# 7-inch FPV quadcopter frame

**Who and why**
- Hobby drone shops, flying clubs and university labs order from our catalogue and fit their own motors, boards, camera and battery.
- They crash often. They want a light frame that they can repair on the field.

**Must fit**
- Four motors with 7-inch (178 mm) propellers; M3 screws on 16 to 19 mm circles
- Flight boards with M3 holes at 30.5 × 30.5 or 20 × 20 mm, in a stack up to 18 mm tall
- Video transmitter with a 20 × 20 mm pattern
- Camera 19 × 19 mm, with one M2 screw a side; its body reaches 8 mm ahead of and behind the screws
- Battery of 650 g, on 20 mm straps

**Loads and duty**
- 18 N of thrust per motor; take-off mass 1.3 kg
- Motor mounts rise no more than 2 mm at full thrust
- Motors run at up to 25,000 rpm, so nothing may shake loose
- Outdoor use: wet grass, dust, hard landings

**Targets**
- Frame mass with its fasteners: 160 g or less
- At least 10 mm between propeller tips, and from tips to body
- Propellers stay out of the middle 75° of the camera's view, seen from above
- Camera tilts up by at least 20°, set by hand
- A broken arm comes off with one hex key, leaving the top of the frame and the other arms in place
- Sold as a flat kit: no piece longer than 200 mm

**Business**
- 5,000 frames a year
- Works cost €22 or less, for a shop price near €55
- Processes and suppliers are open

---

## What the loads ask

Positions are measured from the centre of the board stack, with x towards the nose.

- **Thrust.** 18 N acts at the end of each arm. With the motor 138.5 mm from the arm's outer screw, the moment there is 18 × 138.5 = 2,490 N·mm.
- **Battery.** Four motors give 72 N on 1.3 kg. The 0.65 kg battery takes half of that, so it presses on its plate with 36 N in a full-throttle climb.
- **Crashes.** A sideways blow at a motor has a long lever on a short root. The brief gives no figure, so I compare layouts by how far they multiply the blow.

## Propellers out of the picture

With 178 mm propellers, the arm angles decide both the view and the tip clearance.

| Option | Result | Verdict |
|---|---|---|
| All arms at 45° | Clear view about 38° from the camera's screw | Misses 75° |
| All arms at 63.5° from the body's axis | Front and rear motors 154 mm apart | 178 mm propellers collide |
| Front 63.5°, rear 45.5° | Clear view 85°; motors 191 mm apart at the sides | Chosen |
| One-piece arm sheet | 278 mm between the front motors alone | Misses the 200 mm kit limit |
| Four separate arms | Longest piece about 168 mm | Chosen |

All four arms have the same reach. The front track is 278 mm and the rear 228 mm.

## Arms that hardly bend

| Arm, same outline | Result at full thrust |
|---|---|
| Glass-filled nylon, 6 mm, about 8 GPa | Rises 10 mm |
| Aluminium, 6 mm | Stiff enough, but adds about 48 g and takes the 150 g budget to 198 g |
| Carbon laminate, 5 mm | Rises 2.7 mm |
| Carbon laminate, 6 mm, 50 GPa | Rises 1.6 mm |

The last figure takes the arm as 10 mm wide and held at the plates' edge, 133 mm from the motor: 18 × 133³ / (3 × 50,000 × 180) = 1.6 mm.

The arm is 13 mm wide at the outer screw. Less the 3.2 mm hole, the stress is 2,490 / (9.8 × 6² / 6) = 42 MPa, against 600 MPa for the laminate. The bending moment falls towards the motor, so the shank narrows to about 8 mm.

## Holding four roots

Each root lies between a 2.5 mm bottom plate and a 2 mm middle plate. Two M3 × 12 screws enter from below and run into press nuts on top of the middle plate. The screws stand on the 20 mm and 30.5 mm squares, so the same eight places serve as board mounts.

If boards and arms shared screws, a board nut would have to come off before an arm could. The press nuts are therefore 6 mm tall and threaded through. An arm screw ends 12 − 10.5 = 1.5 mm above the middle plate, and the boards' own screws enter the other 4.5 mm from above. An M3 × 20 button screw suits a stack that is 18 mm tall with the 1.65 mm head: it goes 3.65 mm deep and stays 0.85 mm clear of the arm screw. The four nuts left empty end level with the boards' seats, so the boards need their rubber grommets under them.

Tightened to 0.8 N·m, a screw pulls about 0.8 / (0.2 × 0.003) = 1,330 N. Thrust levers the arm against the middle plate's edge with about 18 × 153.5 / 21 = 130 N, so the clamp stays shut.

Sideways, the two screws are only 7.4 mm apart. If a blow overcomes the clamp's friction, the inner screw sees 138.5 / 7.4 = 19 times the blow. The holes' play also lets the arm swing 1.5°, or 3.7 mm at the motor.

I therefore make the root a wedge that runs 15 mm inward into a pocket. The blow is then shared between the wedge's tip and the outer screw, about 13 mm apart, and the tip sees 11 times the blow. The swing falls to (0.1 + 0.05) / 13, or 0.7°, which is 1.6 mm at the motor.

The pockets are cut in one cross-shaped spacer. A machined metal hub would do the same work, but the cost aim speaks against it: the spacer comes from the arms' own sheet. That also makes all five pieces equally thick, so the clamp closes on all of them. A small upright brace keys the spacer to the bottom plate and props the rear deck.

## A deep nose and a raised tail

A 19 mm camera body tilted by 20° needs 2 × (9.5 cos 20° + 8 sin 20°) = 23.3 mm of height. The room above the middle plate is 27 mm, which leaves under 2 mm above and below for setting it by hand, so that plate stops short of the nose. The camera's side plates stand on the bottom plate instead, in a 35 mm bay.

At the rear, the middle plate runs on alone as a deck for the video transmitter. The bottom plate ends just behind the clamp, which saves mass.

Standoffs of 35 mm and 27 mm bring the top plate level: the difference is the 6 mm arm plus the 2 mm middle plate. With 30 mm and 22 mm, the tall press nuts would leave the boards only 16 mm. Two upright plates, 19.2 mm apart, hold the camera by its side screws. Tabs locate them, and the top plate clamps them.

The battery lies on the top plate, clear of the ground. Taken as a point load on the 76 mm between standoffs, it gives 36 × 76 / 4 = 684 N·mm. At the weakest section, about 22 mm of width is left between slots and windows, which gives about 47 MPa.

## Flat pieces, no tooling

At 5,000 a year, routing needs no mould and leaves the fibres long. It asks for round inside corners: 0.9 mm or more on the thin plates and the spacer, and relieved corners wherever a tab must seat. Dust is drawn off at the cutter.

| Piece | Count | Material | Process |
|---|---|---|---|
| Front arm, rear arm | 2 + 2 | Carbon laminate, 6 mm | Routed, drilled |
| Arm spacer | 1 | Same sheet as its arms | Routed |
| Bottom plate | 1 | Carbon laminate, 2.5 mm | Routed, drilled |
| Middle plate, top plate | 1 + 1 | Carbon laminate, 2 mm | Routed, drilled |
| Camera plate | 2 | Carbon laminate, 2 mm | Routed, drilled |
| Brace | 1 | Carbon laminate, 2 mm | Routed |
| Standoffs, 35 and 27 mm | 4 + 4 | Aluminium 6061 | Bought |
| M3 button screws, 10 and 12 mm | 16 + 8 | Blackened steel | Bought |
| M3 press nuts, 6 mm tall | 8 | Stainless steel | Bought |

Arms have no countersinks, so a left arm turned over is a right arm. That halves the arm types.

## Wires

Motor wires run along the arms, held by tape. Battery leads pass through a tapered slot in the top plate. The aerial leaves by a tail notch, with tie slots beside it.

## Building and mending

1. Press the nuts into the middle plate and the brace into the bottom plate.
2. Slide the spacer onto the brace, lay on the middle plate, and hold all three at the waist, where their edges are flush.
3. Slide in each arm and start its two screws. Tighten all eight crosswise.
4. Fit the standoffs and camera plates, screw the boards down from above, and fit the top plate. Every screw gets threadlocker.

To change an arm, take out its two screws from below and pull it outwards. The boards stay on their own screws.

## Check against the brief

- **Interfaces:** met. Motor slots span 16 to 19 mm, both board patterns and the transmitter pattern are there, and the shorter strap slots are 22 mm long.
- **Board height, 18 mm:** met, with 27 − 6 = 21 mm from the press nuts to the top plate. Of the 3 mm to spare, the battery strap under the plate takes 2.3 mm at most, the width of its slots, and the plate's bend under the battery takes 36 × 76³ / (48 × 50,000 × 14.7) = 0.45 mm.
- **Mount rise, 2 mm:** to be tested. The arm alone gives 1.6 mm, and the clamp plates add some. Their share must be worked out first: above 0.4 mm, the arms or plates must be thicker.
- **Battery load:** 47 MPa in the top plate, far below the laminate's strength.
- **Mass, 160 g:** not shown yet, as 150 g is only a budget. The flat pieces' volumes times the laminate's density, plus the hardware, must be added up; then to be confirmed on the scales.
- **Tip clearance, 10 mm:** met as assembled, with 13 mm between propellers and about 17 mm to the body. If both arms on a side are knocked towards each other, about 10 mm is left between propellers, with nothing to spare.
- **Clear view, 75°:** met at 85°.
- **Camera tilt, 20°:** met at 25°, where the body touches the rear standoffs.
- **Arm change:** met with a 2 mm key, with or without boards. The boards have their own screws in the tops of the press nuts, so an arm's two screws hold no board. A spare arm comes from another sheet, so its thickness must be checked against the spacer.
- **Longest piece, 200 mm:** met at about 168 mm.
- **Vibration, wet and hard landings:** to be tested. An arm can stay 1.6 mm out of place after a blow until its screws are loosened and it is reset.
- **Cost, €22:** not costed. Sheet, routing time, hardware and packing must be priced at 5,000 a year before release. Flat routed pieces, turned-over arms, the sheet-cut spacer and stock hardware serve it.

design.py (build123d, millimetres) builds the pieces and their assembly, and ends with product, the parts list, where each made piece names the folder of its shop programs. Its other words: bodies: what moves as one, the first standing still; joins: how the copies of a body hold; joints: a tree, each at 0 in the pose drawn; order: each copy with the way it comes from, and how far; show: about six seconds of the product at work; part_of: the larger machine; carries: the load of its use; yearly: how many are made in a year; spec: the ratings, loads, sizes and flows of such a product; tools: tool points with their payload.

FILE: design.py
"""7-inch deadcat FPV quadcopter frame. The nose is +x; the origin lies under the middle of the board stack."""

import math

from build123d import *


# Stock
SHEET = "carbon fibre and epoxy, 3K twill, 600 MPa, 50 GPa"  # what is ordered and cut for every flat piece; at full thrust an arm bears 42 MPa and bends 1.6 mm
LAMINATE = "phenolic laminate"
PLATE_T = 2.0
BOTTOM_T = 2.5
ARM_T = 6.0

# Fasteners: ISO 7380 button heads, class 10.9, and M3 broaching standoffs as tall press nuts
M3 = 3.0
M3_PITCH = 0.5
M3_CORE = M3 - M3_PITCH
M3_CLEAR = 3.2
M2_CLEAR = 2.1
LEAD_IN = 0.3  # under the screw heads, and on thread mouths, nut shanks and tabs
HEAD_D, HEAD_H, HEAD_RIM, HEAD_FLAT = 5.7, 1.65, 0.25, 2.6
SOCKET_AF, SOCKET_DEPTH = 2.0, 1.1
TIP_CHAMFER = 0.35
POST_SCREW, ARM_SCREW = 10, 12
NUT_D, NUT_H, NUT_CHAMFER = 5.56, 6.0, 0.2  # an arm screw fills the lowest 1.5 of the height; the rest is for a board screw
NUT_HOLE = 4.2  # square-edged, so that the nut's whole rim bears; the lead-in is on the nut
NUT_SHANK = 1.5
NUT_KNURL = 4.25  # the knurl's crests are 4.68 across and cut into the laminate; drawn smooth

# Standoffs: stock round M3 pillars, tapped from both ends
POST_D = 5.0
LONG_POST = 35.0
SHORT_POST = LONG_POST - ARM_T - PLATE_T
POST_CHAMFER = 0.1
POST_THREAD = 9.5
LONG_POSTS = [(73, 11), (43, 10)]
SHORT_POSTS = [(-33, 9.5), (-77, 9.5)]

# Undersides of the layers; the frame stands on its lower screw heads
Z_BOTTOM = HEAD_H
Z_ARM = Z_BOTTOM + BOTTOM_T
Z_MIDDLE = Z_ARM + ARM_T
Z_DECK = Z_MIDDLE + PLATE_T
Z_TOP = Z_ARM + LONG_POST

# Board patterns, 30.5 x 30.5 and 20 x 20; the arm screws stand on both.
# The boards' own screws enter the press nuts from above, M3 x 20 for a stack 18 tall, so that an arm's screws hold no board.
MAIN_STACK, SMALL_STACK = 30.5, 20.0
OUTER, INNER = MAIN_STACK / 2, SMALL_STACK / 2
CENTRE_HOLE = 7.0
DECK_STACK_X, DECK_HOLE = -55.3, 4.0

# Arms; the angles are from the body's long axis. Each pad has two long prongs and two short shoulders
REACH = 138.5  # outer screw to motor axis
FRONT_ANGLE, REAR_ANGLE = 63.5, 45.5
ROOT_R = 6.5
ROOT_TAPER = 15.5  # a side
ROOT_L, ROOT_TIP_R = 15.0, 1.2  # the root is a wedge that runs from the outer screw past the inner one into the spacer's hub
SCREW_PITCH = (OUTER - INNER) * math.sqrt(2)
SHANK_TAPER, SHANK_R = 3.0, 1850.0
NECK_W, NECK_AT = 8.2, 28.0  # where the flare starts, short of the motor axis
FLARE_R = 27.0
PRONG_W, PRONG_REACH, SHOULDER_REACH = 8.4, 17.0, 15.0
PRONG_R, GAP_R = 1.8, 5.5
MOTOR_SMALL, MOTOR_LARGE = 16.0, 19.0  # M3 motor patterns, across the axis
SHAFT_RELIEF = 7.0

# Slots, tabs and windows
TAB_PLAY = 0.05  # lengthwise, between faces that the finish pass cuts
SHEET_PLAY = 0.1  # across, for sheet that is within 0.08 of its thickness
TAB_SLOT_W = PLATE_T + SHEET_PLAY
SLOT_W = 2.3
RELIEF_D = 1.8  # corner reliefs are wide enough for the one cutter that routs the whole plate
WINDOW_R, RIB_W = 0.9, 1.5

# Arm spacer: cut from the same sheet as its four arms, so that the clamp closes on all five alike
SPACER_PLAY = 0.05  # a flank: half the screws' play, so that a root that slips meets the pocket first
POCKET_GAP, POCKET_R = 0.2, 0.9  # the root's tip stays off the pocket's floor
SPACER_R, SLIT_R = 0.8, 0.5
SLIT_END = 10.0  # from the centre, also in the middle plate's front edge

# Brace: an upright rib that keys the spacer to the bottom plate and props the rear deck
BRACE_X, BRACE_L, BRACE_TAB = -19.5, 16.0, 6.0
BRACE_PRESS = 0.04  # the tab is this much longer than its slot
BRACE_PAD = 4.0  # the length that bears on the deck, behind the clamp
BRACE_DROP = 0.4  # from there the edge falls to the nose, so that it never holds the clamp open

# Camera plates, for a 19 mm camera with M2 side screws; heights are from the bottom plate
CAMERA_W, CAMERA_PLAY = 19.0, 0.2
CAMERA_X = (LONG_POSTS[0][0] + LONG_POSTS[1][0]) / 2
CAMERA_Y = (CAMERA_W + CAMERA_PLAY + PLATE_T) / 2
CAMERA_L, CAMERA_TAB = 24.0, 9.6
CAMERA_PINCH = 0.05  # higher than the standoffs, so that their screws clamp the plate by its shoulders
CAMERA_H = LONG_POST + CAMERA_PINCH
CAMERA_HOLES = [(-4.2, 20), (-7.2, 20), (-4.2, 17), (-1.2, 17)]  # a 19 x 19 camera tilts on the last; the others suit smaller cameras
TILT_R, TILT_FROM, TILT_SPAN = 6.0, 225, 45  # slot about the first hole, for a camera with two screws a side
CAMERA_WINDOWS = [
    [(-8.3, 27, 1), (-8.3, 24.3, 1), (-0.5, 24, 5), (1.8, 17.5, 1), (10.6, 27, 1)],
    [(3.8, 16, 1), (9.3, 9.5, 1), (9.3, 22.3, 1)],
    [(-7, 3, 1), (10.8, 3, 1), (0, 12.3, 1), (-2.5, 10.2, 3), (-7, 10.2, 1)],
]

# Outlines of the long plates: the left half from tail to nose, as corners (x, y, radius)
TAIL_Y, NOSE_Y, BELLY_Y, LOBE_Y = 13.5, 14.0, 18.0, 21.0
TAIL = [(-72.3, 3.4, 3.2), (-81.3, 3.4, 0.8), (-80.6, TAIL_Y, 4)]
NOSE = [(69.5, NOSE_Y, 2), (71.5, 15, 3), (76.6, 15, 3.8)]
WAIST = [(-12.7, LOBE_Y, 3), (-7, OUTER, 3), (7, OUTER, 3), (12.7, LOBE_Y, 3)]
EARS = [corner for x in (DECK_STACK_X - INNER, DECK_STACK_X + INNER) for corner in ((x - 4.6, TAIL_Y, 2), (x, 15.4, 4.8), (x + 4.6, TAIL_Y, 2))]
TOP_OUTLINE = [*TAIL, (-28.5, TAIL_Y, 20), (-21, BELLY_Y, 8), (21, BELLY_Y, 8), (29, NOSE_Y, 20), *NOSE, (77.4, 7, 0.8), (64, 7, 4)]
MIDDLE_OUTLINE = [*TAIL, *EARS, (-28, TAIL_Y, 22), (-17.5, LOBE_Y, 3), *WAIST, (LOBE_Y, LOBE_Y, 5.7), (LOBE_Y, 12.5, 5), (OUTER, 7, 4)]
BOTTOM_TAIL = [(-27.5, 5, 3), (-LOBE_Y, 9, 5), (-LOBE_Y, LOBE_Y, 4)]
BOTTOM_OUTLINE = [*BOTTOM_TAIL, *WAIST, (17.5, LOBE_Y, 3), (27.5, NOSE_Y, 22), *NOSE, (77.4, 5.5, 0.8), (73.5, 5.5, 2)]

# Cross-ribbed windows: rear end, crossing, front end, angle of the ribs, half width at the rear and at the front
TOP_WINDOWS = [(-29, -22.3, -15.6, 42, 4.4, 6.7), (-7.3, 0, 7.3, 37, 5.9, 5.9), (15, 26.6, 37, 25.5, 6, 3.9)]
DECK_WINDOW = (-65, DECK_STACK_X, -44.8, 28, 4.5, 4.5)
NOSE_WINDOW = (46, 57.3, 67.4, 25, 4.3, 4.3)

# Slots in mirrored pairs: x, y, length
STRAP_SLOTS = [(0.9, 12, 36), (-55.8, 8.5, 22)]
TIE_SLOT, TIE_W = (-77.3, 5.5, 4.6), 2.0
LEAD_SLOT = [(-66.2, 2.1, 2), (-40.7, 3.1, 2)]  # battery lead; a single slot, as the corners (x, y, radius) of its left half
CABLE_HOLE_X, CABLE_HOLE = 49, (6.3, 9.2, 2)


def both_sides(places):
    return [(x, side * y) for x, y in places for side in (1, -1)]


def square(half, x=0):
    return both_sides([(x + half, half), (x - half, half)])


def polar(radius, angle, about=(0, 0)):
    return Vector(about) + Vector(radius, 0).rotate(Axis.Z, angle)


def rounded(corners):
    """A face from corners (x, y, radius)."""
    with BuildSketch() as shape:
        with BuildLine():
            FilletPolyline([c[:2] for c in corners], radius=[c[2] for c in corners], close=True)
        make_face()
    return shape.sketch


def symmetric(half):
    """A face from the corners of its left half."""
    return rounded([(x, -y, r) for x, y, r in half] + half[::-1])


def cross_window(rear, cross, front, angle, rear_half, front_half):
    """Four triangular openings between two crossing ribs."""
    slope = math.tan(math.radians(angle))
    lift = RIB_W / 2 / math.cos(math.radians(angle))
    with BuildSketch() as window:
        for end, way in ((rear, -1), (front, 1)):
            half = abs(end - cross) * slope - lift
            add(rounded([(cross + way * lift / slope, 0, WINDOW_R), (end, -way * half, WINDOW_R), (end, way * half, WINDOW_R)]))
        add(rounded([(cross, lift, WINDOW_R), (cross + (front_half - lift) / slope, front_half, WINDOW_R), (cross - (rear_half - lift) / slope, rear_half, WINDOW_R)]))
        mirror(about=Plane.XZ)
    return window.sketch


def tab_slot(length):
    """A slot for a tab, with its corners relieved."""
    with BuildSketch() as slot:
        Rectangle(length - RELIEF_D, TAB_SLOT_W)
        with GridLocations(length - RELIEF_D, 0, 2, 1):
            SlotCenterToCenter(PLATE_T, RELIEF_D, rotation=90)
    return slot.sketch


def tab(length, height):
    """A tab that stands on y = 0, and the reliefs at its root."""
    with BuildSketch() as tongue:
        Rectangle(length, height, align=(Align.CENTER, Align.MIN))
        chamfer(tongue.vertices().group_by(Axis.Y)[-1], LEAD_IN)
    with BuildSketch() as reliefs:
        with GridLocations(length + RELIEF_D, 0, 2, 1):
            Circle(RELIEF_D / 2)
    return tongue.sketch, reliefs.sketch


def root_half(inward, play=0.0):
    """Half the width of an arm's wedge, that far inward of the outer screw."""
    taper = math.radians(ROOT_TAPER)
    return (ROOT_R + play) / math.cos(taper) - inward * math.tan(taper)


def make_top_plate():
    camera_slot = tab_slot(CAMERA_TAB + TAB_PLAY)
    with BuildPart() as plate:
        with BuildSketch():
            add(symmetric(TOP_OUTLINE))
            for window in TOP_WINDOWS:
                add(cross_window(*window), mode=Mode.SUBTRACT)
            add(symmetric(LEAD_SLOT), mode=Mode.SUBTRACT)
            for x, y, length in STRAP_SLOTS:
                with Locations(both_sides([(x, y)])):
                    SlotOverall(length, SLOT_W, mode=Mode.SUBTRACT)
            with Locations(both_sides([TIE_SLOT[:2]])):
                SlotOverall(TIE_SLOT[2], TIE_W, mode=Mode.SUBTRACT)
            with Locations((CABLE_HOLE_X, 0)):
                RectangleRounded(*CABLE_HOLE, mode=Mode.SUBTRACT)
            with Locations(both_sides([(CAMERA_X, CAMERA_Y)])):
                add(camera_slot, mode=Mode.SUBTRACT)
        extrude(amount=PLATE_T)
        with Locations((0, 0, PLATE_T)), Locations(both_sides(LONG_POSTS + SHORT_POSTS)):
            CounterSinkHole(M3_CLEAR / 2, M3_CLEAR / 2 + LEAD_IN, counter_sink_angle=90)
    return plate.part


def make_middle_plate():
    with BuildPart() as plate:
        with BuildSketch():
            add(symmetric(MIDDLE_OUTLINE))
            add(cross_window(*DECK_WINDOW), mode=Mode.SUBTRACT)
            with Locations(both_sides([TIE_SLOT[:2]])):
                SlotOverall(TIE_SLOT[2], TIE_W, mode=Mode.SUBTRACT)
            with Locations((OUTER, 0)):
                SlotOverall(2 * (OUTER - SLIT_END), SLOT_W, mode=Mode.SUBTRACT)
        extrude(amount=PLATE_T)
        Hole(CENTRE_HOLE / 2)
        with Locations(square(OUTER) + square(INNER)):
            Hole(NUT_HOLE / 2)
        with Locations(square(INNER, DECK_STACK_X)):
            Hole(DECK_HOLE / 2)
        with Locations(both_sides(SHORT_POSTS)):
            Hole(M3_CLEAR / 2)
    return plate.part


def make_bottom_plate():
    """With its underside up, where the screws go in."""
    camera_slot, brace_slot = tab_slot(CAMERA_TAB + TAB_PLAY), tab_slot(BRACE_TAB - BRACE_PRESS)
    with BuildPart() as plate:
        with BuildSketch():
            add(symmetric(BOTTOM_OUTLINE))
            add(cross_window(*NOSE_WINDOW), mode=Mode.SUBTRACT)
            with Locations(both_sides([(CAMERA_X, CAMERA_Y)])):
                add(camera_slot, mode=Mode.SUBTRACT)
            with Locations((BRACE_X, 0)):
                add(brace_slot, mode=Mode.SUBTRACT)
        extrude(amount=BOTTOM_T)
        Hole(CENTRE_HOLE / 2)
        with Locations((0, 0, BOTTOM_T)), Locations(square(OUTER) + square(INNER) + both_sides(LONG_POSTS)):
            CounterSinkHole(M3_CLEAR / 2, M3_CLEAR / 2 + LEAD_IN, counter_sink_angle=90)
    return plate.part


def arm(angle):
    """An arm about its outer screw, with the shank along x. The root follows the stack's diagonal."""
    bend = 45 - angle
    inner = polar(SCREW_PITCH, 180 + bend)
    motor = Vector(REACH, 0)
    with BuildPart() as body:
        with BuildSketch() as plan:
            with BuildLine():
                tip = [Vector(-ROOT_L, side * root_half(ROOT_L)).rotate(Axis.Z, bend) for side in (1, -1)]
                Line(*tip)
                for side, start in zip((1, -1), tip):
                    flank_ends, shank_starts = 90 + ROOT_TAPER + side * bend, 90 - SHANK_TAPER
                    root = polar(ROOT_R, side * flank_ends)
                    Line(start, root)
                    if flank_ends - shank_starts > 1:
                        heel, root = root, polar(ROOT_R, side * shank_starts)
                        RadiusArc(heel, root, side * ROOT_R)
                    neck = Vector(REACH - NECK_AT, side * NECK_W / 2)
                    gap = polar(PRONG_W / math.sqrt(2), side * 90, motor)
                    fork = polar(PRONG_W / math.sqrt(2), 0, motor)
                    shoulder = polar(SHOULDER_REACH - PRONG_W / 2, side * 135, gap)
                    prong = [polar(PRONG_REACH, side * (45 + way * math.degrees(math.asin(PRONG_W / 2 / PRONG_REACH))), motor) for way in (1, -1)]
                    RadiusArc(root, neck, -side * SHANK_R)
                    RadiusArc(neck, shoulder, -side * FLARE_R)
                    Polyline(shoulder, gap, prong[0])
                    RadiusArc(*prong, side * PRONG_REACH)
                    Line(prong[1], fork)
            make_face()
            fillet(plan.vertices().sort_by(Axis.X)[:2], ROOT_TIP_R)
            fillet([v for v in plan.vertices() if PRONG_W < (Vector(v) - motor).length < PRONG_REACH + 1], PRONG_R)
            fillet([v for v in plan.vertices() if (Vector(v) - motor).length < PRONG_W], GAP_R)
            with Locations(motor), PolarLocations((MOTOR_SMALL + MOTOR_LARGE) / 4, 4, start_angle=45):
                SlotCenterToCenter((MOTOR_LARGE - MOTOR_SMALL) / 2, M3_CLEAR, mode=Mode.SUBTRACT)
        extrude(amount=ARM_T, dir=(0, 0, 1))
        with Locations(motor):
            Hole(SHAFT_RELIEF / 2)
        with Locations((0, 0), inner):
            Hole(M3_CLEAR / 2)
    return body.part


def make_front_arm():
    return arm(FRONT_ANGLE)


def make_rear_arm():
    return arm(REAR_ANGLE)


def make_arm_spacer():
    """A cross whose four wedge pockets set the arms' headings, and bear on a root's tip when its arm is knocked."""
    depth = ROOT_L + POCKET_GAP
    floor, mouth = root_half(depth, SPACER_PLAY), root_half(0, SPACER_PLAY)
    pocket = rounded([(-depth, floor, POCKET_R), (-depth, -floor, POCKET_R), (0, -mouth, POCKET_R), (0, mouth, POCKET_R)])
    with BuildPart() as spacer:
        with BuildSketch() as plan:
            Rectangle(MAIN_STACK, MAIN_STACK)
            with PolarLocations(OUTER * math.sqrt(2), 4, start_angle=45):
                add(pocket, mode=Mode.SUBTRACT)
            fillet([v for v in plan.vertices() if Vector(v).length > OUTER], SPACER_R)
            with PolarLocations(OUTER, 4):
                SlotOverall(2 * (OUTER - SLIT_END), TAB_SLOT_W, mode=Mode.SUBTRACT)
            fillet([v for v in plan.vertices() if Vector(v).length > OUTER and min(abs(v.X), abs(v.Y)) < TAB_SLOT_W], SLIT_R)
        extrude(amount=ARM_T)
        Hole(CENTRE_HOLE / 2)
    return spacer.part


def make_camera_plate():
    """Lying flat: x forward from its middle, y up from the bottom plate."""
    with BuildPart() as plate:
        with BuildSketch():
            Rectangle(CAMERA_L, CAMERA_H, align=(Align.CENTER, Align.MIN))
            for place, height in ((Location((0, CAMERA_H)), LONG_POST + PLATE_T - CAMERA_H), (Location((0, 0), 180), BOTTOM_T)):
                tongue, reliefs = tab(CAMERA_TAB, height)
                add(place * tongue)
                add(place * reliefs, mode=Mode.SUBTRACT)
            for window in CAMERA_WINDOWS:
                add(rounded(window), mode=Mode.SUBTRACT)
            with BuildLine(mode=Mode.PRIVATE) as tilt:
                CenterArc(CAMERA_HOLES[0], TILT_R, TILT_FROM, TILT_SPAN)
            SlotArc(tilt.edge(), M2_CLEAR, mode=Mode.SUBTRACT)
        extrude(amount=PLATE_T)
        with Locations(CAMERA_HOLES):
            Hole(M2_CLEAR / 2)
    return plate.part


def make_brace():
    """Lying flat, as the camera plate. Its nose stands in the spacer's rear slit, and the deck lies on its tail."""
    tail, nose = -BRACE_L / 2, BRACE_L / 2
    with BuildPart() as brace:
        with BuildSketch():
            Polygon((tail, 0), (nose, 0), (nose, ARM_T - BRACE_DROP), (tail + BRACE_PAD, ARM_T), (tail, ARM_T), align=None)
            tongue, reliefs = tab(BRACE_TAB, BOTTOM_T)
            add(Location((0, 0), 180) * tongue)
            add(reliefs, mode=Mode.SUBTRACT)
        extrude(amount=PLATE_T)
    return brace.part


def standoff(length):
    with BuildPart() as post:
        Cylinder(POST_D / 2, length, align=(Align.CENTER, Align.CENTER, Align.MIN))
        chamfer(post.edges().filter_by(GeomType.CIRCLE), POST_CHAMFER)
        Hole(M3_CORE / 2)
        with Locations(Location((0, 0, length)), Location((0, 0, 0), (180, 0, 0))):
            CounterSinkHole(M3 / 2, M3 / 2 + LEAD_IN, POST_THREAD, 90)
    return post.part


def make_long_standoff():
    return standoff(LONG_POST)


def make_short_standoff():
    return standoff(SHORT_POST)


def make_screw(length):
    """ISO 7380 M3, about the face that bears on the work."""
    with BuildPart() as screw:
        with BuildSketch(Plane.XZ):
            with BuildLine():
                Polyline((HEAD_FLAT / 2, HEAD_H), (0, HEAD_H), (0, -length), (M3 / 2 - TIP_CHAMFER, -length), (M3 / 2, TIP_CHAMFER - length), (M3 / 2, 0), (HEAD_D / 2, 0), (HEAD_D / 2, HEAD_RIM))
                RadiusArc((HEAD_FLAT / 2, HEAD_H), (HEAD_D / 2, HEAD_RIM), M3)
            make_face()
        revolve(axis=Axis.Z)
        with BuildSketch(Plane.XY.offset(HEAD_H)):
            RegularPolygon(SOCKET_AF / 2, 6, major_radius=False)
        extrude(amount=-SOCKET_DEPTH, mode=Mode.SUBTRACT)
    return screw.part


def make_press_nut():
    """The body stands on z = 0, the knurled shank lies in the plate."""
    with BuildPart() as nut:
        Cylinder(NUT_D / 2, NUT_H, align=(Align.CENTER, Align.CENTER, Align.MIN))
        Cylinder(NUT_KNURL / 2, NUT_SHANK, align=(Align.CENTER, Align.CENTER, Align.MAX))
        end = nut.faces().sort_by(Axis.Z)[0]
        chamfer(end.edges(), NUT_CHAMFER, LEAD_IN, reference=end)
        chamfer(nut.edges().filter_by(GeomType.CIRCLE).sort_by(Axis.Z)[-1], NUT_CHAMFER)
        with Locations(Location((0, 0, -NUT_SHANK), (180, 0, 0))):
            CounterSinkHole(M3 / 2, M3 / 2 + LEAD_IN, counter_sink_angle=90)
        chamfer(nut.edges().filter_by(GeomType.CIRCLE).group_by(Axis.Z)[-1].sort_by(SortBy.RADIUS)[0], LEAD_IN)
    return nut.part


def arm_place(x_way, y_way, angle):
    """Left and right arms are one piece, turned over."""
    turned_over = x_way != y_way
    heading = math.degrees(math.atan2(y_way * math.sin(math.radians(angle)), x_way * math.cos(math.radians(angle))))
    return Location((x_way * OUTER, y_way * OUTER, Z_MIDDLE if turned_over else Z_ARM), heading) * Location((0, 0, 0), (180 * turned_over, 0, 0))


def upright(x, y):
    return Location((x, y + PLATE_T / 2, Z_ARM), (90, 0, 0))


def from_below(places, z):
    return [Location((x, y, z), (180, 0, 0)) for x, y in places]


if __name__ == "__main__":
    front_arm, rear_arm, camera_plate = make_front_arm(), make_rear_arm(), make_camera_plate()
    long_standoff, short_standoff, press_nut = make_long_standoff(), make_short_standoff(), make_press_nut()
    post_screw, arm_screw = make_screw(POST_SCREW), make_screw(ARM_SCREW)
    assembly = Compound(children=[
        Location((0, 0, Z_ARM), (180, 0, 0)) * make_bottom_plate(),  # Bottom plate-1
        upright(BRACE_X, 0) * make_brace(),  # Brace-1
        Location((0, 0, Z_ARM)) * make_arm_spacer(),  # Arm spacer-1
        *[arm_place(1, side, FRONT_ANGLE) * front_arm for side in (1, -1)],  # Front arm
        *[arm_place(-1, side, REAR_ANGLE) * rear_arm for side in (1, -1)],  # Rear arm
        Location((0, 0, Z_MIDDLE)) * make_middle_plate(),  # Middle plate-1
        *[Location((x, y, Z_DECK)) * press_nut for x, y in square(INNER) + square(OUTER)],  # Press nut
        *[place * arm_screw for place in from_below(square(INNER) + square(OUTER), Z_BOTTOM)],  # Arm screw
        *[Location((x, y, Z_ARM)) * long_standoff for x, y in both_sides(LONG_POSTS)],  # Long standoff
        *[Location((x, y, Z_DECK)) * short_standoff for x, y in both_sides(SHORT_POSTS)],  # Short standoff
        *[place * post_screw for place in from_below(both_sides(LONG_POSTS), Z_BOTTOM) + from_below(both_sides(SHORT_POSTS), Z_MIDDLE)],  # Standoff screw
        *[upright(CAMERA_X, side * CAMERA_Y) * camera_plate for side in (1, -1)],  # Camera plate
        Location((0, 0, Z_TOP)) * make_top_plate(),  # Top plate-1
        *[Location((x, y, Z_TOP + PLATE_T)) * post_screw for x, y in both_sides(LONG_POSTS + SHORT_POSTS)],  # Standoff screw
    ])


def copies(name, last, first=1):
    return [f"{name}-{k}" for k in range(first, last + 1)]


def routed(folder):
    return {"folder": folder, "material": LAMINATE, "finish": "#38383a plastic"}  # bare matt twill


def m3_thread(start, end):
    return {"male": False, "d": M3, "pitch": M3_PITCH, "from": [0, 0, start], "to": [0, 0, end]}


def bought_standoff(length, grams):
    name = f"round aluminium standoff M3 x {length:g}, female-female, outside {POST_D:g}, black anodised"
    return {"bought": name, "material": "aluminium 6061-T6", "finish": "#18181a anodised", "grams": grams, "threads": [m3_thread(0, POST_THREAD), m3_thread(length, length - POST_THREAD)]}


def fit_arm(copy, corner, way):
    """An arm slides between the plates into its pocket, and gets both its screws before the next one comes."""
    return [{"put": [copy], "from": way, "travel": 30}, {"put": [f"Arm screw-{corner}", f"Arm screw-{corner + 4}"], "from": DOWN, "travel": 20}]


UP, DOWN, FRONT = [0, 0, 1], [0, 0, -1], [1, 0, 0]
MOTORS = {"Front arm": polar(REACH, FRONT_ANGLE, (OUTER, OUTER)), "Rear arm": polar(REACH, 180 - REAR_ANGLE, (-OUTER, OUTER))}

THRUST = 18  # newtons a motor, at full throttle
BATTERY_KG, TAKE_OFF_KG = 0.65, 1.3
BATTERY = 4 * THRUST * BATTERY_KG / TAKE_OFF_KG  # newtons on the top plate, climbing at full throttle

product = {
    "name": "7-inch deadcat FPV quadcopter frame",
    "yearly": 5000,
    "part_of": "7-inch FPV quadcopter",
    "pieces": {
        "Bottom plate": routed("bottom_plate"),
        "Middle plate": routed("middle_plate"),
        "Top plate": routed("top_plate"),
        "Front arm": routed("front_arm"),
        "Rear arm": routed("rear_arm"),
        "Arm spacer": routed("arm_spacer"),
        "Brace": routed("brace"),
        "Camera plate": routed("camera_plate"),
        "Long standoff": bought_standoff(LONG_POST, 1.3),
        "Short standoff": bought_standoff(SHORT_POST, 1.0),
        "Press nut": {"bought": f"broaching standoff M3 x {NUT_H:g}, threaded through, knurled shank for a {NUT_HOLE} hole, body {NUT_D}", "material": "stainless steel 303", "finish": "stainless steel", "grams": 1.0, "threads": [m3_thread(NUT_H, -NUT_SHANK)]},
        "Arm screw": {"bought": f"ISO7380 M3x{ARM_SCREW}", "finish": "blackened steel"},
        "Standoff screw": {"bought": f"ISO7380 M3x{POST_SCREW}", "finish": "blackened steel"},
    },
    "bodies": {"frame": ["Bottom plate-1"]},
    # Against vibration each screw also takes medium threadlocker: 0.8 N m in the arms, 0.6 in the standoffs. Only the threads are listed
    "joins": [*([nut, "Middle plate-1", "press"] for nut in copies("Press nut", 8)), ["Brace-1", "Bottom plate-1", "press"]],
    "joints": [],
    "order": [
        {"group": "deck", "steps": [{"put": ["Middle plate-1"]}, {"put": copies("Press nut", 8), "from": UP, "travel": 10}]},
        {"put": ["Bottom plate-1"]},
        {"put": ["Brace-1"], "from": UP, "travel": 10},
        {"put": ["Arm spacer-1"], "from": FRONT, "travel": 10},
        {"put": ["@deck"], "from": UP, "travel": 40},
        # Bottom plate, spacer and deck are flush at the waist, where one gripper squares and holds all three. The eight screws are tightened crosswise once all are in
        *fit_arm("Front arm-1", 1, [1, 1, 0]),
        *fit_arm("Rear arm-2", 4, [-1, -1, 0]),
        *fit_arm("Front arm-2", 2, [1, -1, 0]),
        *fit_arm("Rear arm-1", 3, [-1, 1, 0]),
        {"put": copies("Long standoff", 4), "from": UP, "travel": 30},
        {"put": copies("Standoff screw", 4), "from": DOWN, "travel": 20},
        {"put": copies("Short standoff", 4), "from": UP, "travel": 50},
        {"put": copies("Standoff screw", 8, 5), "from": DOWN, "travel": 25},
        {"put": copies("Camera plate", 2), "from": UP, "travel": 40},
        {"put": ["Top plate-1"], "from": UP, "travel": 70},
        {"put": copies("Standoff screw", 16, 9), "from": UP, "travel": 90},
    ],
    "show": [],
    "tools": [{"on": "Top plate-1", "at": [0, 0, Z_TOP + PLATE_T], "payload_kg": BATTERY_KG}],
    "carries": [{"on": ["Top plate-1"], "newtons": BATTERY}],
    "spec": {
        "grams": 150,
        "size": [None, None, Z_TOP + PLATE_T + HEAD_H],
        "mates": [["Middle plate-1", f"holes {MAIN_STACK}"], ["Middle plate-1", f"holes {SMALL_STACK:g}"], *([f"{name}-1", f"PCD {d:g}"] for name in MOTORS for d in (MOTOR_SMALL, MOTOR_LARGE))],
        "loads": [{"on": f"{name}-{k}", "newtons": THRUST, "way": UP, "at": [at.X, side * at.Y, Z_MIDDLE]} for name, at in MOTORS.items() for k, side in ((1, 1), (2, -1))],
    },
}
